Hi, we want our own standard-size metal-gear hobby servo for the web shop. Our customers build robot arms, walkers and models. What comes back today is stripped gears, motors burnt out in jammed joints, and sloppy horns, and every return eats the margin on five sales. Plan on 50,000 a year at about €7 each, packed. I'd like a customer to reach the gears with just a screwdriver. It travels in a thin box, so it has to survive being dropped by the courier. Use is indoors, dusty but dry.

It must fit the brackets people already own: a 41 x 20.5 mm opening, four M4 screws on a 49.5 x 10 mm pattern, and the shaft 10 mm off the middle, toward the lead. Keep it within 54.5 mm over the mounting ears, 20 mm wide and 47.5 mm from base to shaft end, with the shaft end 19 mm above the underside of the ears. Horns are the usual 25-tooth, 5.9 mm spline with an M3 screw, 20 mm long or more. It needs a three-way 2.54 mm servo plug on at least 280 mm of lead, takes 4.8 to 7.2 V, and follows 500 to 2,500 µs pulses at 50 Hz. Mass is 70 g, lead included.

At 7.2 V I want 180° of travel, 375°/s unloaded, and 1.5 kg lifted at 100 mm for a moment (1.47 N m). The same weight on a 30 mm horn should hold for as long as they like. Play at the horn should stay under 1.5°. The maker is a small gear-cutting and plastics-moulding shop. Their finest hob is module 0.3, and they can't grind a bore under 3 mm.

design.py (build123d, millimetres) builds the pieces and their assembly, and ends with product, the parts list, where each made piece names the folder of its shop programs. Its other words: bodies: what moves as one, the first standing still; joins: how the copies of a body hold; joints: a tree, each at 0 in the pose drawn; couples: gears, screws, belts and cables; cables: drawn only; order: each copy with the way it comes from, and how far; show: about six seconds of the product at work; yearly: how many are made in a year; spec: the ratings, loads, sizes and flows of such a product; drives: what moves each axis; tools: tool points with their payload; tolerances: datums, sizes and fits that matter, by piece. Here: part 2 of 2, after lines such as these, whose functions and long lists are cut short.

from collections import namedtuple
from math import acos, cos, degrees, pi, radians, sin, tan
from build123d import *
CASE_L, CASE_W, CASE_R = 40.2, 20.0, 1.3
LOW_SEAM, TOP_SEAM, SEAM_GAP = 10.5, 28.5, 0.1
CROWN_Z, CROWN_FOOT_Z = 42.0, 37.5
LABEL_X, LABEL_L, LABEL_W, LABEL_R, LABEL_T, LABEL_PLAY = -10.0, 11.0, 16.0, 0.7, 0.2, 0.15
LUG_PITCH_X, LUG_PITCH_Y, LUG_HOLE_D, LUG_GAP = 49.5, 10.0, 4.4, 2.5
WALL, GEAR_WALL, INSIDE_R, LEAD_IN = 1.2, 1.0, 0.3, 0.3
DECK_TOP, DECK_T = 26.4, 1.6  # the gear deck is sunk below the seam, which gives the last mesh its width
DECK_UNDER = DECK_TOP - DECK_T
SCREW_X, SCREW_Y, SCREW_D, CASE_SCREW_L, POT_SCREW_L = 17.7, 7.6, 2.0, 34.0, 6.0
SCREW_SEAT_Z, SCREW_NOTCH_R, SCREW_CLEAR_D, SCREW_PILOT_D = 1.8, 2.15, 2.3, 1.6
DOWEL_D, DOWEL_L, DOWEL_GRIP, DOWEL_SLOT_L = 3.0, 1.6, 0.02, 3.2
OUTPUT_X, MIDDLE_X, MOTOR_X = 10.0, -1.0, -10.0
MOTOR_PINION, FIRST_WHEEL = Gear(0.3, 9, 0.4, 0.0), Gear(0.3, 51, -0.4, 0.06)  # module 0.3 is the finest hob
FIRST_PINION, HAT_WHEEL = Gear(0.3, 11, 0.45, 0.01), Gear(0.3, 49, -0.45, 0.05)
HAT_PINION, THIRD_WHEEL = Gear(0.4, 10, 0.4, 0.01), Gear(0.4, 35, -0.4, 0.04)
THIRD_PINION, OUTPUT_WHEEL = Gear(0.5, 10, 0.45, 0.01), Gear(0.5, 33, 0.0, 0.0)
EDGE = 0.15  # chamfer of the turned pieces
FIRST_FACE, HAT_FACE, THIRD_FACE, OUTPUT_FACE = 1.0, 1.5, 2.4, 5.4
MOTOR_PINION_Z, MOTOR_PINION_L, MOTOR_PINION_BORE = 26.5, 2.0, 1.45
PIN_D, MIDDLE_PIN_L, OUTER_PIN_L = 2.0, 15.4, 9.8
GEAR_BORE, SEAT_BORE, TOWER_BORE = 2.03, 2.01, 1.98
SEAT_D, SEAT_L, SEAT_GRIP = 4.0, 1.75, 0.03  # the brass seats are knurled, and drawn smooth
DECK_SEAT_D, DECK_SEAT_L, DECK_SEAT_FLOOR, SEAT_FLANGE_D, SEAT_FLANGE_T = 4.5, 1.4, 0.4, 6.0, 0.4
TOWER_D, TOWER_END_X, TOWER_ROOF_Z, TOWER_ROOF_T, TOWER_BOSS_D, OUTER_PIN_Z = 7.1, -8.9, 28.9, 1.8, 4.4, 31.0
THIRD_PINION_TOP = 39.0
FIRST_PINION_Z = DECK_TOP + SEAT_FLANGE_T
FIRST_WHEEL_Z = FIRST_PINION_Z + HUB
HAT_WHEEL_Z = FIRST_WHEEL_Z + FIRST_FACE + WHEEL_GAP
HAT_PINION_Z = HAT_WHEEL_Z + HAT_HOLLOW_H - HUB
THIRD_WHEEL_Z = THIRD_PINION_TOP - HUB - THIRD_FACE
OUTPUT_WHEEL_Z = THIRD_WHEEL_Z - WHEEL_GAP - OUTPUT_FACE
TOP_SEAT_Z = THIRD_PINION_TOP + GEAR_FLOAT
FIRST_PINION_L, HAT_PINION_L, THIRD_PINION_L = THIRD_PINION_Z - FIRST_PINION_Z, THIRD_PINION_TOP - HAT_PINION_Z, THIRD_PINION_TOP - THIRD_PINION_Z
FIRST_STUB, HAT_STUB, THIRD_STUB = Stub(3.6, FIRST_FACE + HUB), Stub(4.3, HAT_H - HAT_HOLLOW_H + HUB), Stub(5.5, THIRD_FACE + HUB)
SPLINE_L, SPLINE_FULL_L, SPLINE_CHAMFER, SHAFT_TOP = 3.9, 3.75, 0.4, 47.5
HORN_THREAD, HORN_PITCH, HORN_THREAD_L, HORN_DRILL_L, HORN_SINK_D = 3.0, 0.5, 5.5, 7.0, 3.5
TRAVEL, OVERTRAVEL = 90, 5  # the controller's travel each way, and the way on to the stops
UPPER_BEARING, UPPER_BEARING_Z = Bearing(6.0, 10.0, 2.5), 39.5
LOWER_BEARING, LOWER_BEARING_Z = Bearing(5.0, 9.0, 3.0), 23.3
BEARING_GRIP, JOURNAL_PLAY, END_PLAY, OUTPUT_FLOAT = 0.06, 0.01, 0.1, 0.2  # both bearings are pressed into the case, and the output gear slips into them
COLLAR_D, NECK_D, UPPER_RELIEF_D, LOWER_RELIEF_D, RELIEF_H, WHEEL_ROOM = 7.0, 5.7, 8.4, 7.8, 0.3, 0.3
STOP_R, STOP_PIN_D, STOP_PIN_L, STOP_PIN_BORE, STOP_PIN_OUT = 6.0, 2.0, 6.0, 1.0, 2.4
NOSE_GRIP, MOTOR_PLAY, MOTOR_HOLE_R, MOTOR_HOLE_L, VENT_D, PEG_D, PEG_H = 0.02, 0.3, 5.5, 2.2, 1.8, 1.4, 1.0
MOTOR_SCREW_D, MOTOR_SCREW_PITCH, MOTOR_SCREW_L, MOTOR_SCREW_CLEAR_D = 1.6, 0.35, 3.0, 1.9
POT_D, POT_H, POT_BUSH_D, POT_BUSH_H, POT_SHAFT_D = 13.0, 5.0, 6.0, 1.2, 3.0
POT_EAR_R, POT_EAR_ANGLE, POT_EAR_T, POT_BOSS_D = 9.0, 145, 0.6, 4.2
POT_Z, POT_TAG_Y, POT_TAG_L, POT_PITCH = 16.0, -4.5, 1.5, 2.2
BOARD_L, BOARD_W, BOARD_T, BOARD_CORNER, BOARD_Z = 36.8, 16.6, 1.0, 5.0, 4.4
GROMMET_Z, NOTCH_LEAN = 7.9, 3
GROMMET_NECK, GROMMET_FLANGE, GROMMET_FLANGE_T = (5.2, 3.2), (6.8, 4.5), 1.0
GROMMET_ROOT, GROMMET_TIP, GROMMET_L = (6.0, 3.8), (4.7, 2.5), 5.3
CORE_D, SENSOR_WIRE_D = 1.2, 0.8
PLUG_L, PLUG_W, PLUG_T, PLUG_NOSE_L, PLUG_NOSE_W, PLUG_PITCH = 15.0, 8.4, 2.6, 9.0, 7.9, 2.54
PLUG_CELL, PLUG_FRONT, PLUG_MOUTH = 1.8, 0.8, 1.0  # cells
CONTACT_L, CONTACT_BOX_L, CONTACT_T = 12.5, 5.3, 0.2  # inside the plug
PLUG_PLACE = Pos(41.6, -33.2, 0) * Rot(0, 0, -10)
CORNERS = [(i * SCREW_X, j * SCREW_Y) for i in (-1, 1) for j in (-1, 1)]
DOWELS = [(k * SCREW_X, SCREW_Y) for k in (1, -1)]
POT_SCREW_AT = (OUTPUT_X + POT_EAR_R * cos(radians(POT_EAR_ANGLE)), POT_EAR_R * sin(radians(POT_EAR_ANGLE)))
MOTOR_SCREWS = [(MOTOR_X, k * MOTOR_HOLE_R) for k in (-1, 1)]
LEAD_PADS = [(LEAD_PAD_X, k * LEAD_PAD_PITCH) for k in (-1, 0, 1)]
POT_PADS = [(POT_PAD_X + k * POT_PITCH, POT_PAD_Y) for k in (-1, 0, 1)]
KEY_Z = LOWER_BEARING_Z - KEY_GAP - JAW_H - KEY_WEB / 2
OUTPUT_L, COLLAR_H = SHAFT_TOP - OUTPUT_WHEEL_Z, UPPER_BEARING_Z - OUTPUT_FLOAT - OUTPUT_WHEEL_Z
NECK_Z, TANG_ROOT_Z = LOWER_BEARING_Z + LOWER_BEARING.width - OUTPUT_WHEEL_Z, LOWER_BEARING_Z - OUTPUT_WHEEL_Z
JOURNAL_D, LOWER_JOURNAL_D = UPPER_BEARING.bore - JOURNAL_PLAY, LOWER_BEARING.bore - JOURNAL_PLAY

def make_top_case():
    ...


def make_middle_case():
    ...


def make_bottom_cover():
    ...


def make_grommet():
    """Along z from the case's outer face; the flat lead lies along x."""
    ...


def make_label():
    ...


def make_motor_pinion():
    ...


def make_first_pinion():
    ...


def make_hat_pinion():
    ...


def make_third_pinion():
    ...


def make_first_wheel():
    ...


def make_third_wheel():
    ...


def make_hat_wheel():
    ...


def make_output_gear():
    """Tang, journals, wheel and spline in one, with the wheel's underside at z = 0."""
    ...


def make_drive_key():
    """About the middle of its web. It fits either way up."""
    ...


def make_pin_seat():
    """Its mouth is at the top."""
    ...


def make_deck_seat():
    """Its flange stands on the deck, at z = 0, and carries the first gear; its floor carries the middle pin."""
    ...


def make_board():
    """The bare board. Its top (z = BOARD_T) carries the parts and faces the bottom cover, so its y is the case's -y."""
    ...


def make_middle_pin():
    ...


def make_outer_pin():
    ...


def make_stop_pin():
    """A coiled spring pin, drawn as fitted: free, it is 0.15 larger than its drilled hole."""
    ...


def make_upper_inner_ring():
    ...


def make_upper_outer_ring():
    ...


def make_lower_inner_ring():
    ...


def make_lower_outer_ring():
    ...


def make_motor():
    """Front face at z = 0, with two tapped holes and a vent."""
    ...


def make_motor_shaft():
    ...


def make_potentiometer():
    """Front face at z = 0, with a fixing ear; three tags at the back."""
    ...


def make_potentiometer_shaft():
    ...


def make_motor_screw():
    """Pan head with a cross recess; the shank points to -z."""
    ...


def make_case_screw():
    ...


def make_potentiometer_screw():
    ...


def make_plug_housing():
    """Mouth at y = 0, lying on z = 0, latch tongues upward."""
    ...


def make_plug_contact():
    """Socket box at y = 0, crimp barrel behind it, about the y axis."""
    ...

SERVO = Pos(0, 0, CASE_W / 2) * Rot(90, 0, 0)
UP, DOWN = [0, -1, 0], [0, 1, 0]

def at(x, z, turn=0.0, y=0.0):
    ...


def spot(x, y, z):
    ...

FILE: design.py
def meshed(turn, gear, mate, toward):
    """The turn at which `mate`, lying `toward` degrees from `gear`, has its gaps at that gear's teeth."""
    return (toward + 180 + 180 / mate.teeth - (turn - toward) * gear.teeth / mate.teeth) % (360 / mate.teeth)


THIRD_TURN = meshed(0, OUTPUT_WHEEL, THIRD_PINION, 180)
HAT_TURN = meshed(THIRD_TURN, THIRD_WHEEL, HAT_PINION, 180)
FIRST_TURN = meshed(HAT_TURN, HAT_WHEEL, FIRST_PINION, 0)
MOTOR_TURN = meshed(FIRST_TURN, FIRST_WHEEL, MOTOR_PINION, 180)
FLIP = Rot(180, 0, 0)

LEAD_WAY = [((32.5, -4.0, 11.7), (0.75, 0.62, 0.25), (0.1, -0.1, 1)),
            ((38.5, 4.0, 13.4), (0.45, 0.88, 0.08), (-0.4, 0.1, 0.9)),
            ((41.5, 15.0, 13.4), (0.1, 1, -0.05), (-0.7, 0.1, 0.7)),
            ((38.0, 60.0, 5.0), (-0.15, 1, -0.2), (-1, -0.15, 0)),
            ((33.0, 122.0, 0.7), (0, 1, 0), (-1, 0, 0)),
            ((45.5, 135.0, 0.7), (1, 0, 0), (0, 1, 0)),
            ((58.0, 122.0, 0.7), (-0.05, -1, 0), (1, 0, 0)),
            ((52.8, 52.0, 0.7), (-0.12, -1, 0), (1, -0.12, 0)),
            ((48.8, 20.0, 0.7), (-0.15, -1, 0), (1, -0.15, 0)),
            ((45.2, -2.0, 0.9), (-0.1, -1, 0), (1, -0.1, 0))]


def lead_core(k, finish):
    """Core k (-1, 0, 1) from its pad, through the grommet, to its contact."""
    pad, across = LEAD_PADS[k + 1], k * CORE_D
    way = [(spot(*pad, BOARD_Z), UP),
           (spot(CASE_L / 2 - WALL - GROMMET_FLANGE_T - END_PLAY, across, GROMMET_Z), (1, 0, 0)),
           (spot(CASE_L / 2 + GROMMET_L, across, GROMMET_Z), (1, 0, 0))]
    way += [(Vector(middle) + Vector(side).normalized() * across, heading) for middle, heading, side in LEAD_WAY]
    into_plug = Vector(0, -1, 0).rotate(Axis.Z, PLUG_PLACE.orientation.Z)
    way += [((PLUG_PLACE * Pos(k * PLUG_PITCH, y, PLUG_T / 2)).position, into_plug) for y in (PLUG_L, PLUG_FRONT + CONTACT_L - 1)]
    return {"d": CORE_D, "finish": finish, "through": [["case", list(point), list(heading)] for point, heading in way]}


def sensor_wire(k, finish):
    """Wire k (-1, 0, 1) from its pad to its tag."""
    ends = [spot(*POT_PADS[k + 1], BOARD_Z), spot(OUTPUT_X + k * POT_PITCH, POT_TAG_Y, POT_Z - POT_H - POT_TAG_L)]
    return {"d": SENSOR_WIRE_D, "finish": finish, "through": [["case", end, UP] for end in ends]}


if __name__ == "__main__":
    pin_seat, case_screw, motor_screw, contact = make_pin_seat(), make_case_screw(), make_motor_screw(), make_plug_contact()
    assembly = Compound(children=[
        SERVO * make_middle_case(),  # Middle case-1
        SERVO * make_top_case(),  # Top case-1
        SERVO * make_bottom_cover(),  # Bottom cover-1
        at(LABEL_X, CROWN_Z - LABEL_T) * make_label(),  # Label-1
        at(CASE_L / 2, GROMMET_Z) * Rot(0, 90, 90) * make_grommet(),  # Grommet-1
        *[at(x, SCREW_SEAT_Z, y=y) * FLIP * case_screw for x, y in CORNERS],  # Case screw
        at(MIDDLE_X, DECK_TOP) * make_deck_seat(),  # Deck seat-1
        *[at(x, TOP_SEAT_Z + SEAT_L) * FLIP * pin_seat for x in (MIDDLE_X, MOTOR_X)],  # Pin seat
        at(MIDDLE_X, DECK_TOP - DECK_SEAT_L + DECK_SEAT_FLOOR) * make_middle_pin(),  # Middle pin-1
        at(MOTOR_X, OUTER_PIN_Z) * make_outer_pin(),  # Outer pin-1
        at(MOTOR_X, DECK_UNDER) * make_motor(),  # Motor-1
        at(MOTOR_X, DECK_UNDER) * make_motor_shaft(),  # Motor shaft-1
        *[at(x, DECK_TOP, y=y) * motor_screw for x, y in MOTOR_SCREWS],  # Motor screw
        at(MOTOR_X, MOTOR_PINION_Z, MOTOR_TURN) * make_motor_pinion(),  # Motor pinion-1
        at(MIDDLE_X, FIRST_WHEEL_Z, FIRST_TURN) * make_first_wheel(),  # First wheel-1
        at(MIDDLE_X, FIRST_PINION_Z, FIRST_TURN) * make_first_pinion(),  # First pinion-1
        at(MOTOR_X, HAT_WHEEL_Z, HAT_TURN) * make_hat_wheel(),  # Hat wheel-1
        at(MOTOR_X, HAT_PINION_Z, HAT_TURN) * make_hat_pinion(),  # Hat pinion-1
        at(MIDDLE_X, THIRD_WHEEL_Z, THIRD_TURN) * make_third_wheel(),  # Third wheel-1
        at(MIDDLE_X, THIRD_PINION_TOP, THIRD_TURN) * FLIP * make_third_pinion(),  # Third pinion-1
        at(OUTPUT_X, OUTPUT_WHEEL_Z) * make_output_gear(),  # Output gear-1
        at(OUTPUT_X, KEY_Z) * make_drive_key(),  # Drive key-1
        at(OUTPUT_X + STOP_R, OUTPUT_WHEEL_Z + OUTPUT_FACE + STOP_PIN_OUT - STOP_PIN_L) * make_stop_pin(),  # Stop pin-1
        at(OUTPUT_X, LOWER_BEARING_Z) * make_lower_inner_ring(),  # Lower bearing inner ring-1
        at(OUTPUT_X, LOWER_BEARING_Z) * make_lower_outer_ring(),  # Lower bearing outer ring-1
        at(OUTPUT_X, UPPER_BEARING_Z) * make_upper_inner_ring(),  # Upper bearing inner ring-1
        at(OUTPUT_X, UPPER_BEARING_Z) * make_upper_outer_ring(),  # Upper bearing outer ring-1
        at(OUTPUT_X, POT_Z) * make_potentiometer(),  # Potentiometer-1
        at(OUTPUT_X, POT_Z) * make_potentiometer_shaft(),  # Potentiometer shaft-1
        at(POT_SCREW_AT[0], POT_Z - POT_EAR_T, y=POT_SCREW_AT[1]) * FLIP * make_potentiometer_screw(),  # Potentiometer screw-1
        at(0, BOARD_Z) * FLIP * make_board(),  # Control board-1
        PLUG_PLACE * make_plug_housing(),  # Plug housing-1
        *[PLUG_PLACE * Pos(k * PLUG_PITCH, PLUG_FRONT, PLUG_T / 2) * contact for k in (-1, 0, 1)],  # Plug contact
    ])

MOTOR = "brushed DC motor 17 x 20, knurled 1.5 shaft, 7.2 V, 20500 rpm, 0.0085 N m and 2.7 A stalled"
POT = "servo potentiometer 13 mm, 5 kohm linear, 270 degrees"
UPPER, LOWER = "ball bearing MR106 6 x 10 x 2.5", "ball bearing MR95ZZ 5 x 9 x 3"
PLUG = "JR servo plug, 3-way socket 2.54 mm with crimp contacts, 7.2 V 3 A"
NYLON = {"material": "PA6-GF30", "finish": "#222226 plastic"}
BRASS = {"material": "brass C360", "finish": "brass"}
STEEL = {"material": "case-hardening steel 16MnCr5", "finish": "blackened steel"}
HARD = {"material": "bearing steel 100Cr6", "finish": "steel"}
SEAT_BAND = [-0.05, 0.05]  # leaves the bearings 0.01 tight at least; shoulders shut them in both ways
STUB_BAND = [-0.012, 0.012]
AXIS_ZONE, HEIGHT_BAND, LENGTH_BAND = 0.13, 0.07, 0.02
FAR_AXIS_ZONE, FAR_HEIGHT_BAND = 0.15, 0.08  # for the top case's seats that lie furthest from its datums
CONTACTS = [f"Plug contact-{n}" for n in (1, 2, 3)]
UPPER_RINGS = ["Upper bearing inner ring-1", "Upper bearing outer ring-1"]
LOWER_RINGS = ["Lower bearing inner ring-1", "Lower bearing outer ring-1"]


def hinge(name, x, z, **more):
    return {"name": name, "type": "hinge", "on": "case", "moves": name, "at": spot(x, 0, z), "axis": UP, **more}


def mesh(follows, drive, pinion, wheel, between):
    return {"follows": follows, "drive": drive, "ratio": -wheel.teeth / pinion.teeth, "between": between}


def length_held(length, *more):
    """Tolerance of a piece in the stack on a pin, between its two thrust faces."""
    return {"general": "ISO 2768-fH", "datums": [[PIN_D / 2 + LEAD_IN, 0, 0]], "features": [{"at": [PIN_D / 2 + LEAD_IN, 0, length], "place": LENGTH_BAND}, *more]}


def stub_held(stub):
    """Tolerance of a stub's diameter, which sets the wheel's grip."""
    return {"at": [stub.d / 2, 0, stub.length / 2], "size": STUB_BAND}


def put(*copies, way=UP, travel=20):
    return {"put": list(copies), "from": way, "travel": travel}


product = {
    "name": "Metal gear hobby servo, 180 degrees",
    "yearly": 50000,
    "pieces": {
        "Top case": {"folder": "top_case", **NYLON},
        "Middle case": {"folder": "middle_case", **NYLON},
        "Bottom cover": {"folder": "bottom_cover", **NYLON},
        "Grommet": {"folder": "grommet", "material": "TPE", "finish": "black rubber"},
        "Drive key": {"folder": "drive_key", "material": "PA6", "finish": "white plastic"},
        "Label": {"folder": "label", "material": "PET", "finish": "#dcdce4 plastic"},
        "Output gear": {"folder": "output_gear", **BRASS,
                        "threads": [{"male": False, "d": HORN_THREAD, "pitch": HORN_PITCH, "from": [0, 0, OUTPUT_L], "to": [0, 0, OUTPUT_L - HORN_THREAD_L]}]},
        "Third wheel": {"folder": "third_wheel", "material": "alloy steel 42CrMo4", "finish": "blackened steel"},  # as sold, 30 HRC
        "Hat wheel": {"folder": "hat_wheel", **BRASS},
        "First wheel": {"folder": "first_wheel", **BRASS},
        "Motor pinion": {"folder": "motor_pinion", **BRASS},
        "Third pinion": {"folder": "third_pinion", **STEEL},
        "Hat pinion": {"folder": "hat_pinion", **STEEL},
        "First pinion": {"folder": "first_pinion", **STEEL},
        "Pin seat": {"folder": "pin_seat", **BRASS},
        "Deck seat": {"folder": "deck_seat", **BRASS},
        "Control board": {"folder": "control_board", "material": "FR4", "finish": "green plastic"},
        "Middle pin": {"bought": "hardened and ground needle roller as DIN 5402, made to 2 x 15.4", **HARD},
        "Outer pin": {"bought": "hardened and ground needle roller DIN 5402 2 x 9.8", **HARD},
        "Stop pin": {"bought": "heavy-duty coiled spring pin ISO 8748 2 x 6", "material": "spring steel", "finish": "steel"},
        "Upper bearing inner ring": {"bought": UPPER, **HARD, "grams": 0.17},
        "Upper bearing outer ring": {"bought": UPPER, **HARD, "grams": 0.38},
        "Lower bearing inner ring": {"bought": LOWER, **HARD, "grams": 0.18},
        "Lower bearing outer ring": {"bought": LOWER, **HARD, "grams": 0.42},
        "Motor": {"bought": MOTOR, "finish": "zinc steel", "grams": 19.7, "threads": [
            {"male": False, "d": MOTOR_SCREW_D, "pitch": MOTOR_SCREW_PITCH, "from": [0, y, 0], "to": [0, y, -MOTOR_HOLE_L]} for _, y in MOTOR_SCREWS]},
        "Motor shaft": {"bought": MOTOR, "finish": "steel", "grams": 0.3},
        "Potentiometer": {"bought": POT, "finish": "zinc steel", "grams": 1.8},
        "Potentiometer shaft": {"bought": POT, "finish": "brass", "grams": 0.45},
        "Case screw": {"bought": "TAPPING 2x34", "finish": "blackened steel"},
        "Potentiometer screw": {"bought": "TAPPING 2x6"},
        "Motor screw": {"bought": "ISO7045 M1.6x3"},  # with a patch of thread lock
        "Plug housing": {"bought": PLUG, "material": "PA6", "finish": "#222226 plastic", "grams": 0.25},
        "Plug contact": {"bought": PLUG, "material": "phosphor bronze", "finish": "gold", "grams": 0.07},
    },
    "bodies": {
        "case": ["Middle case-1", "Middle pin-1"],
        "output": ["Output gear-1", "Stop pin-1", "Drive key-1", "Upper bearing inner ring-1", "Lower bearing inner ring-1", "Potentiometer shaft-1"],
        "third gear": ["Third wheel-1", "Third pinion-1"],
        "hat gear": ["Hat wheel-1", "Hat pinion-1"],
        "first gear": ["First wheel-1", "First pinion-1"],
        "rotor": ["Motor shaft-1", "Motor pinion-1"],
    },
    "joins": [
        ["Deck seat-1", "Middle case-1", "press"], ["Pin seat-1", "Top case-1", "press"], ["Pin seat-2", "Top case-1", "press"],
        ["Outer pin-1", "Middle case-1", "press"],
        ["Upper bearing outer ring-1", "Top case-1", "press"], ["Lower bearing outer ring-1", "Middle case-1", "press"],
        ["Stop pin-1", "Output gear-1", "press"],
        ["Third pinion-1", "Third wheel-1", "press"], ["Hat pinion-1", "Hat wheel-1", "press"], ["First pinion-1", "First wheel-1", "press"],
        ["Motor pinion-1", "Motor shaft-1", "press"], ["Control board-1", "Motor-1", "solder"], ["Label-1", "Top case-1", "glue"],
    ],
    "joints": [
        hinge("output", OUTPUT_X, UPPER_BEARING_Z, range=[-TRAVEL, TRAVEL]),
        hinge("third gear", MIDDLE_X, THIRD_WHEEL_Z),
        hinge("hat gear", MOTOR_X, HAT_PINION_Z),
        hinge("first gear", MIDDLE_X, FIRST_WHEEL_Z),
        hinge("rotor", MOTOR_X, DECK_UNDER),
    ],
    "couples": [
        mesh("third gear", "output", THIRD_PINION, OUTPUT_WHEEL, ["Third pinion-1", "Output gear-1"]),
        mesh("hat gear", "third gear", HAT_PINION, THIRD_WHEEL, ["Hat pinion-1", "Third wheel-1"]),
        mesh("first gear", "hat gear", FIRST_PINION, HAT_WHEEL, ["First pinion-1", "Hat wheel-1"]),
        mesh("rotor", "first gear", MOTOR_PINION, FIRST_WHEEL, ["Motor pinion-1", "First wheel-1"]),
    ],
    "drives": [{"joint": "output", "by": ["Motor-1", "Motor shaft-1"], "rated": 0.45, "peak": 1.47, "speed": 375, "brake": False}],
    "tools": [{"on": "Output gear-1", "at": spot(OUTPUT_X, 0, SHAFT_TOP), "payload_kg": 1.5}],
    # Rails: VBAT, 4.8 to 7.2 V from the host, 0.1 A running and 2.4 A stalled, on the red core and back on the brown one (J1);
    #        +4V from the regulator U2, 15 mA, for the controller U1, the gates and the potentiometer.
    # Motor: driven by the interlocked bridge Q1 to Q4; its two tags are soldered through the board (M1).
    #        U1 works the current out from drive and speed, holds it to 2.9 A, and cuts it to a third after 2 s of stall.
    # Potentiometer: read by U1 over three wires (RV1); it is fitted at mid track, and U1 learns the two stops at its first start.
    # There is no brake or stop button: the host cuts the supply, or stops the pulses.
    "cables": [
        lead_core(-1, "#6e3630 plastic"), lead_core(0, "#e8382a plastic"), lead_core(1, "#ff9030 plastic"),
        sensor_wire(-1, "black plastic"), sensor_wire(0, "white plastic"), sensor_wire(1, "red plastic"),
    ],
    # The board is programmed and its lead, with plug and grommet, soldered on before it goes in. The sensor wires come long on the potentiometer,
    # and are drawn through the board, soldered and cut. The first gear and its loose pin wait until the motor and board are in from below.
    "order": [
        {"put": ["Middle case-1"]},
        put("Deck seat-1"),
        put("Outer pin-1"),
        put(*LOWER_RINGS),
        {"group": "motor", "steps": [{"put": ["Motor-1", "Motor shaft-1"]}, put("Motor pinion-1", travel=5)]},
        put("@motor", way=DOWN, travel=30),
        put("Motor screw-1", "Motor screw-2"),
        {"group": "sensor", "steps": [{"put": ["Potentiometer-1", "Potentiometer shaft-1"]}, put("Drive key-1", travel=5)]},
        put("@sensor", way=DOWN, travel=30),
        put("Potentiometer screw-1", way=DOWN),
        put("Control board-1", way=DOWN, travel=8),
        put("Grommet-1", way=DOWN, travel=10),
        {"group": "first gear", "steps": [{"put": ["First wheel-1"]}, put("First pinion-1", travel=5)]},
        {"put": ["@first gear"], "path": [[1.3, 0, 0], [0, -20, 0]]},
        put("Middle pin-1"),
        {"group": "output gear", "steps": [{"put": ["Output gear-1"]}, put("Stop pin-1")]},
        put("@output gear"),
        {"group": "hat gear", "steps": [{"put": ["Hat wheel-1"]}, put("Hat pinion-1", travel=5)]},
        put("@hat gear"),
        {"group": "third gear", "steps": [{"put": ["Third wheel-1"]}, put("Third pinion-1", way=DOWN, travel=5)]},
        put("@third gear"),
        {"group": "top", "steps": [{"put": ["Top case-1"]}, put("Pin seat-1", "Pin seat-2", way=DOWN), put(*UPPER_RINGS, way=DOWN)]},
        put("@top", travel=25),
        put("Bottom cover-1", way=DOWN),
        put(*[f"Case screw-{n}" for n in (1, 2, 3, 4)], way=DOWN, travel=40),
        put("Label-1", travel=10),
        put("Plug housing-1", *CONTACTS, way=[0, 0, 1]),
    ],
    "show": [
        {"move": {"output": TRAVEL}, "seconds": 1.2},
        {"move": {"output": -TRAVEL}, "seconds": 2.0},
        {"move": {"output": TRAVEL / 2}, "seconds": 1.2},
        {"move": {"output": -TRAVEL / 2}, "seconds": 0.9},
        {"move": {"output": 0}, "seconds": 0.7},
    ],
    # Both mouldings are held from their seam and their dowels: the axes for the sake of the meshes, and the heights that set the gears' end play.
    "tolerances": {
        "Middle case": {"general": "ISO 2768-mK", "datums": [[0, CASE_W / 2 - 0.5, TOP_SEAM], *[[x, y + DOWEL_D / 2, TOP_SEAM - 1] for x, y in DOWELS]], "features": [
            {"at": [DOWELS[0][0], SCREW_Y, TOP_SEAM - 1], "size": SEAT_BAND},
            {"at": [MOTOR_X, 0, HAT_PINION_Z - 1], "position": AXIS_ZONE}, {"at": [MOTOR_X, 0, DECK_TOP - 0.5], "position": AXIS_ZONE, "size": SEAT_BAND},
            {"at": [MIDDLE_X, 0, DECK_TOP - 0.5], "position": AXIS_ZONE}, {"at": [OUTPUT_X, 0, LOWER_BEARING_Z + 1], "position": AXIS_ZONE, "size": SEAT_BAND},
            {"at": [MIDDLE_X, DECK_SEAT_D, DECK_TOP], "place": HEIGHT_BAND}, {"at": [MOTOR_X, PIN_D - 0.4, HAT_PINION_Z], "place": HEIGHT_BAND},
            {"at": [OUTPUT_X, LOWER_RELIEF_D / 2 + 0.3, LOWER_BEARING_Z], "place": HEIGHT_BAND}]},
        "Top case": {"general": "ISO 2768-mK", "datums": [[LUG_PITCH_X / 2, 0, TOP_SEAM], *[[x, y + DOWEL_D / 2, TOP_SEAM - 1] for x, y in DOWELS]], "features": [
            *[{"at": [x, y + DOWEL_D / 2, TOP_SEAM - 1], "size": SEAT_BAND} for x, y in DOWELS],
            {"at": [MIDDLE_X, 0, TOP_SEAT_Z + 1], "position": AXIS_ZONE}, {"at": [MOTOR_X, 0, TOP_SEAT_Z + 1], "position": FAR_AXIS_ZONE},
            {"at": [OUTPUT_X, 0, UPPER_BEARING_Z + 1], "position": FAR_AXIS_ZONE, "size": SEAT_BAND},
            *[{"at": [x, PIN_D / 2, TOP_SEAT_Z + SEAT_L], "place": band} for x, band in ((MIDDLE_X, HEIGHT_BAND), (MOTOR_X, FAR_HEIGHT_BAND))],
            {"at": [OUTPUT_X, UPPER_RELIEF_D / 2 + 0.3, UPPER_BEARING_Z + UPPER_BEARING.width], "place": HEIGHT_BAND}]},
        "Output gear": {"general": "ISO 2768-fH", "datums": [[COLLAR_D / 2 - EDGE, 0, COLLAR_H], [JOURNAL_D / 2, 0, COLLAR_H + 1]], "features": [
            {"at": [JOURNAL_D / 2, 0, COLLAR_H + 1], "size": "js6"}, {"at": [LOWER_JOURNAL_D / 2, 0, NECK_Z - 1], "size": "js6"},
            {"at": [NECK_D / 2 - EDGE, 0, NECK_Z], "place": 2 * LENGTH_BAND}]},
        "First pinion": length_held(FIRST_PINION_L, stub_held(FIRST_STUB)),
        "Hat pinion": length_held(HAT_PINION_L, stub_held(HAT_STUB)),
        "Third pinion": length_held(THIRD_PINION_L, stub_held(THIRD_STUB)),
        "Pin seat": length_held(SEAT_L),
        "Deck seat": {"general": "ISO 2768-fH", "datums": [[SEAT_FLANGE_D / 2 - EDGE, 0, 0]], "features": [
            {"at": [PIN_D, 0, SEAT_FLANGE_T], "place": LENGTH_BAND}, {"at": [SEAT_BORE / 2, 0, 0], "size": [0, 0.01]}]},
    },
    "spec": {
        "size": [None, 47.5, CASE_W], "grams": 70, "volts": 7.2,
        "mates": [["Output gear-1", "M3"]],
        "loads": [{"joint": "output", "newton_metres": 1.47}],
    },
}
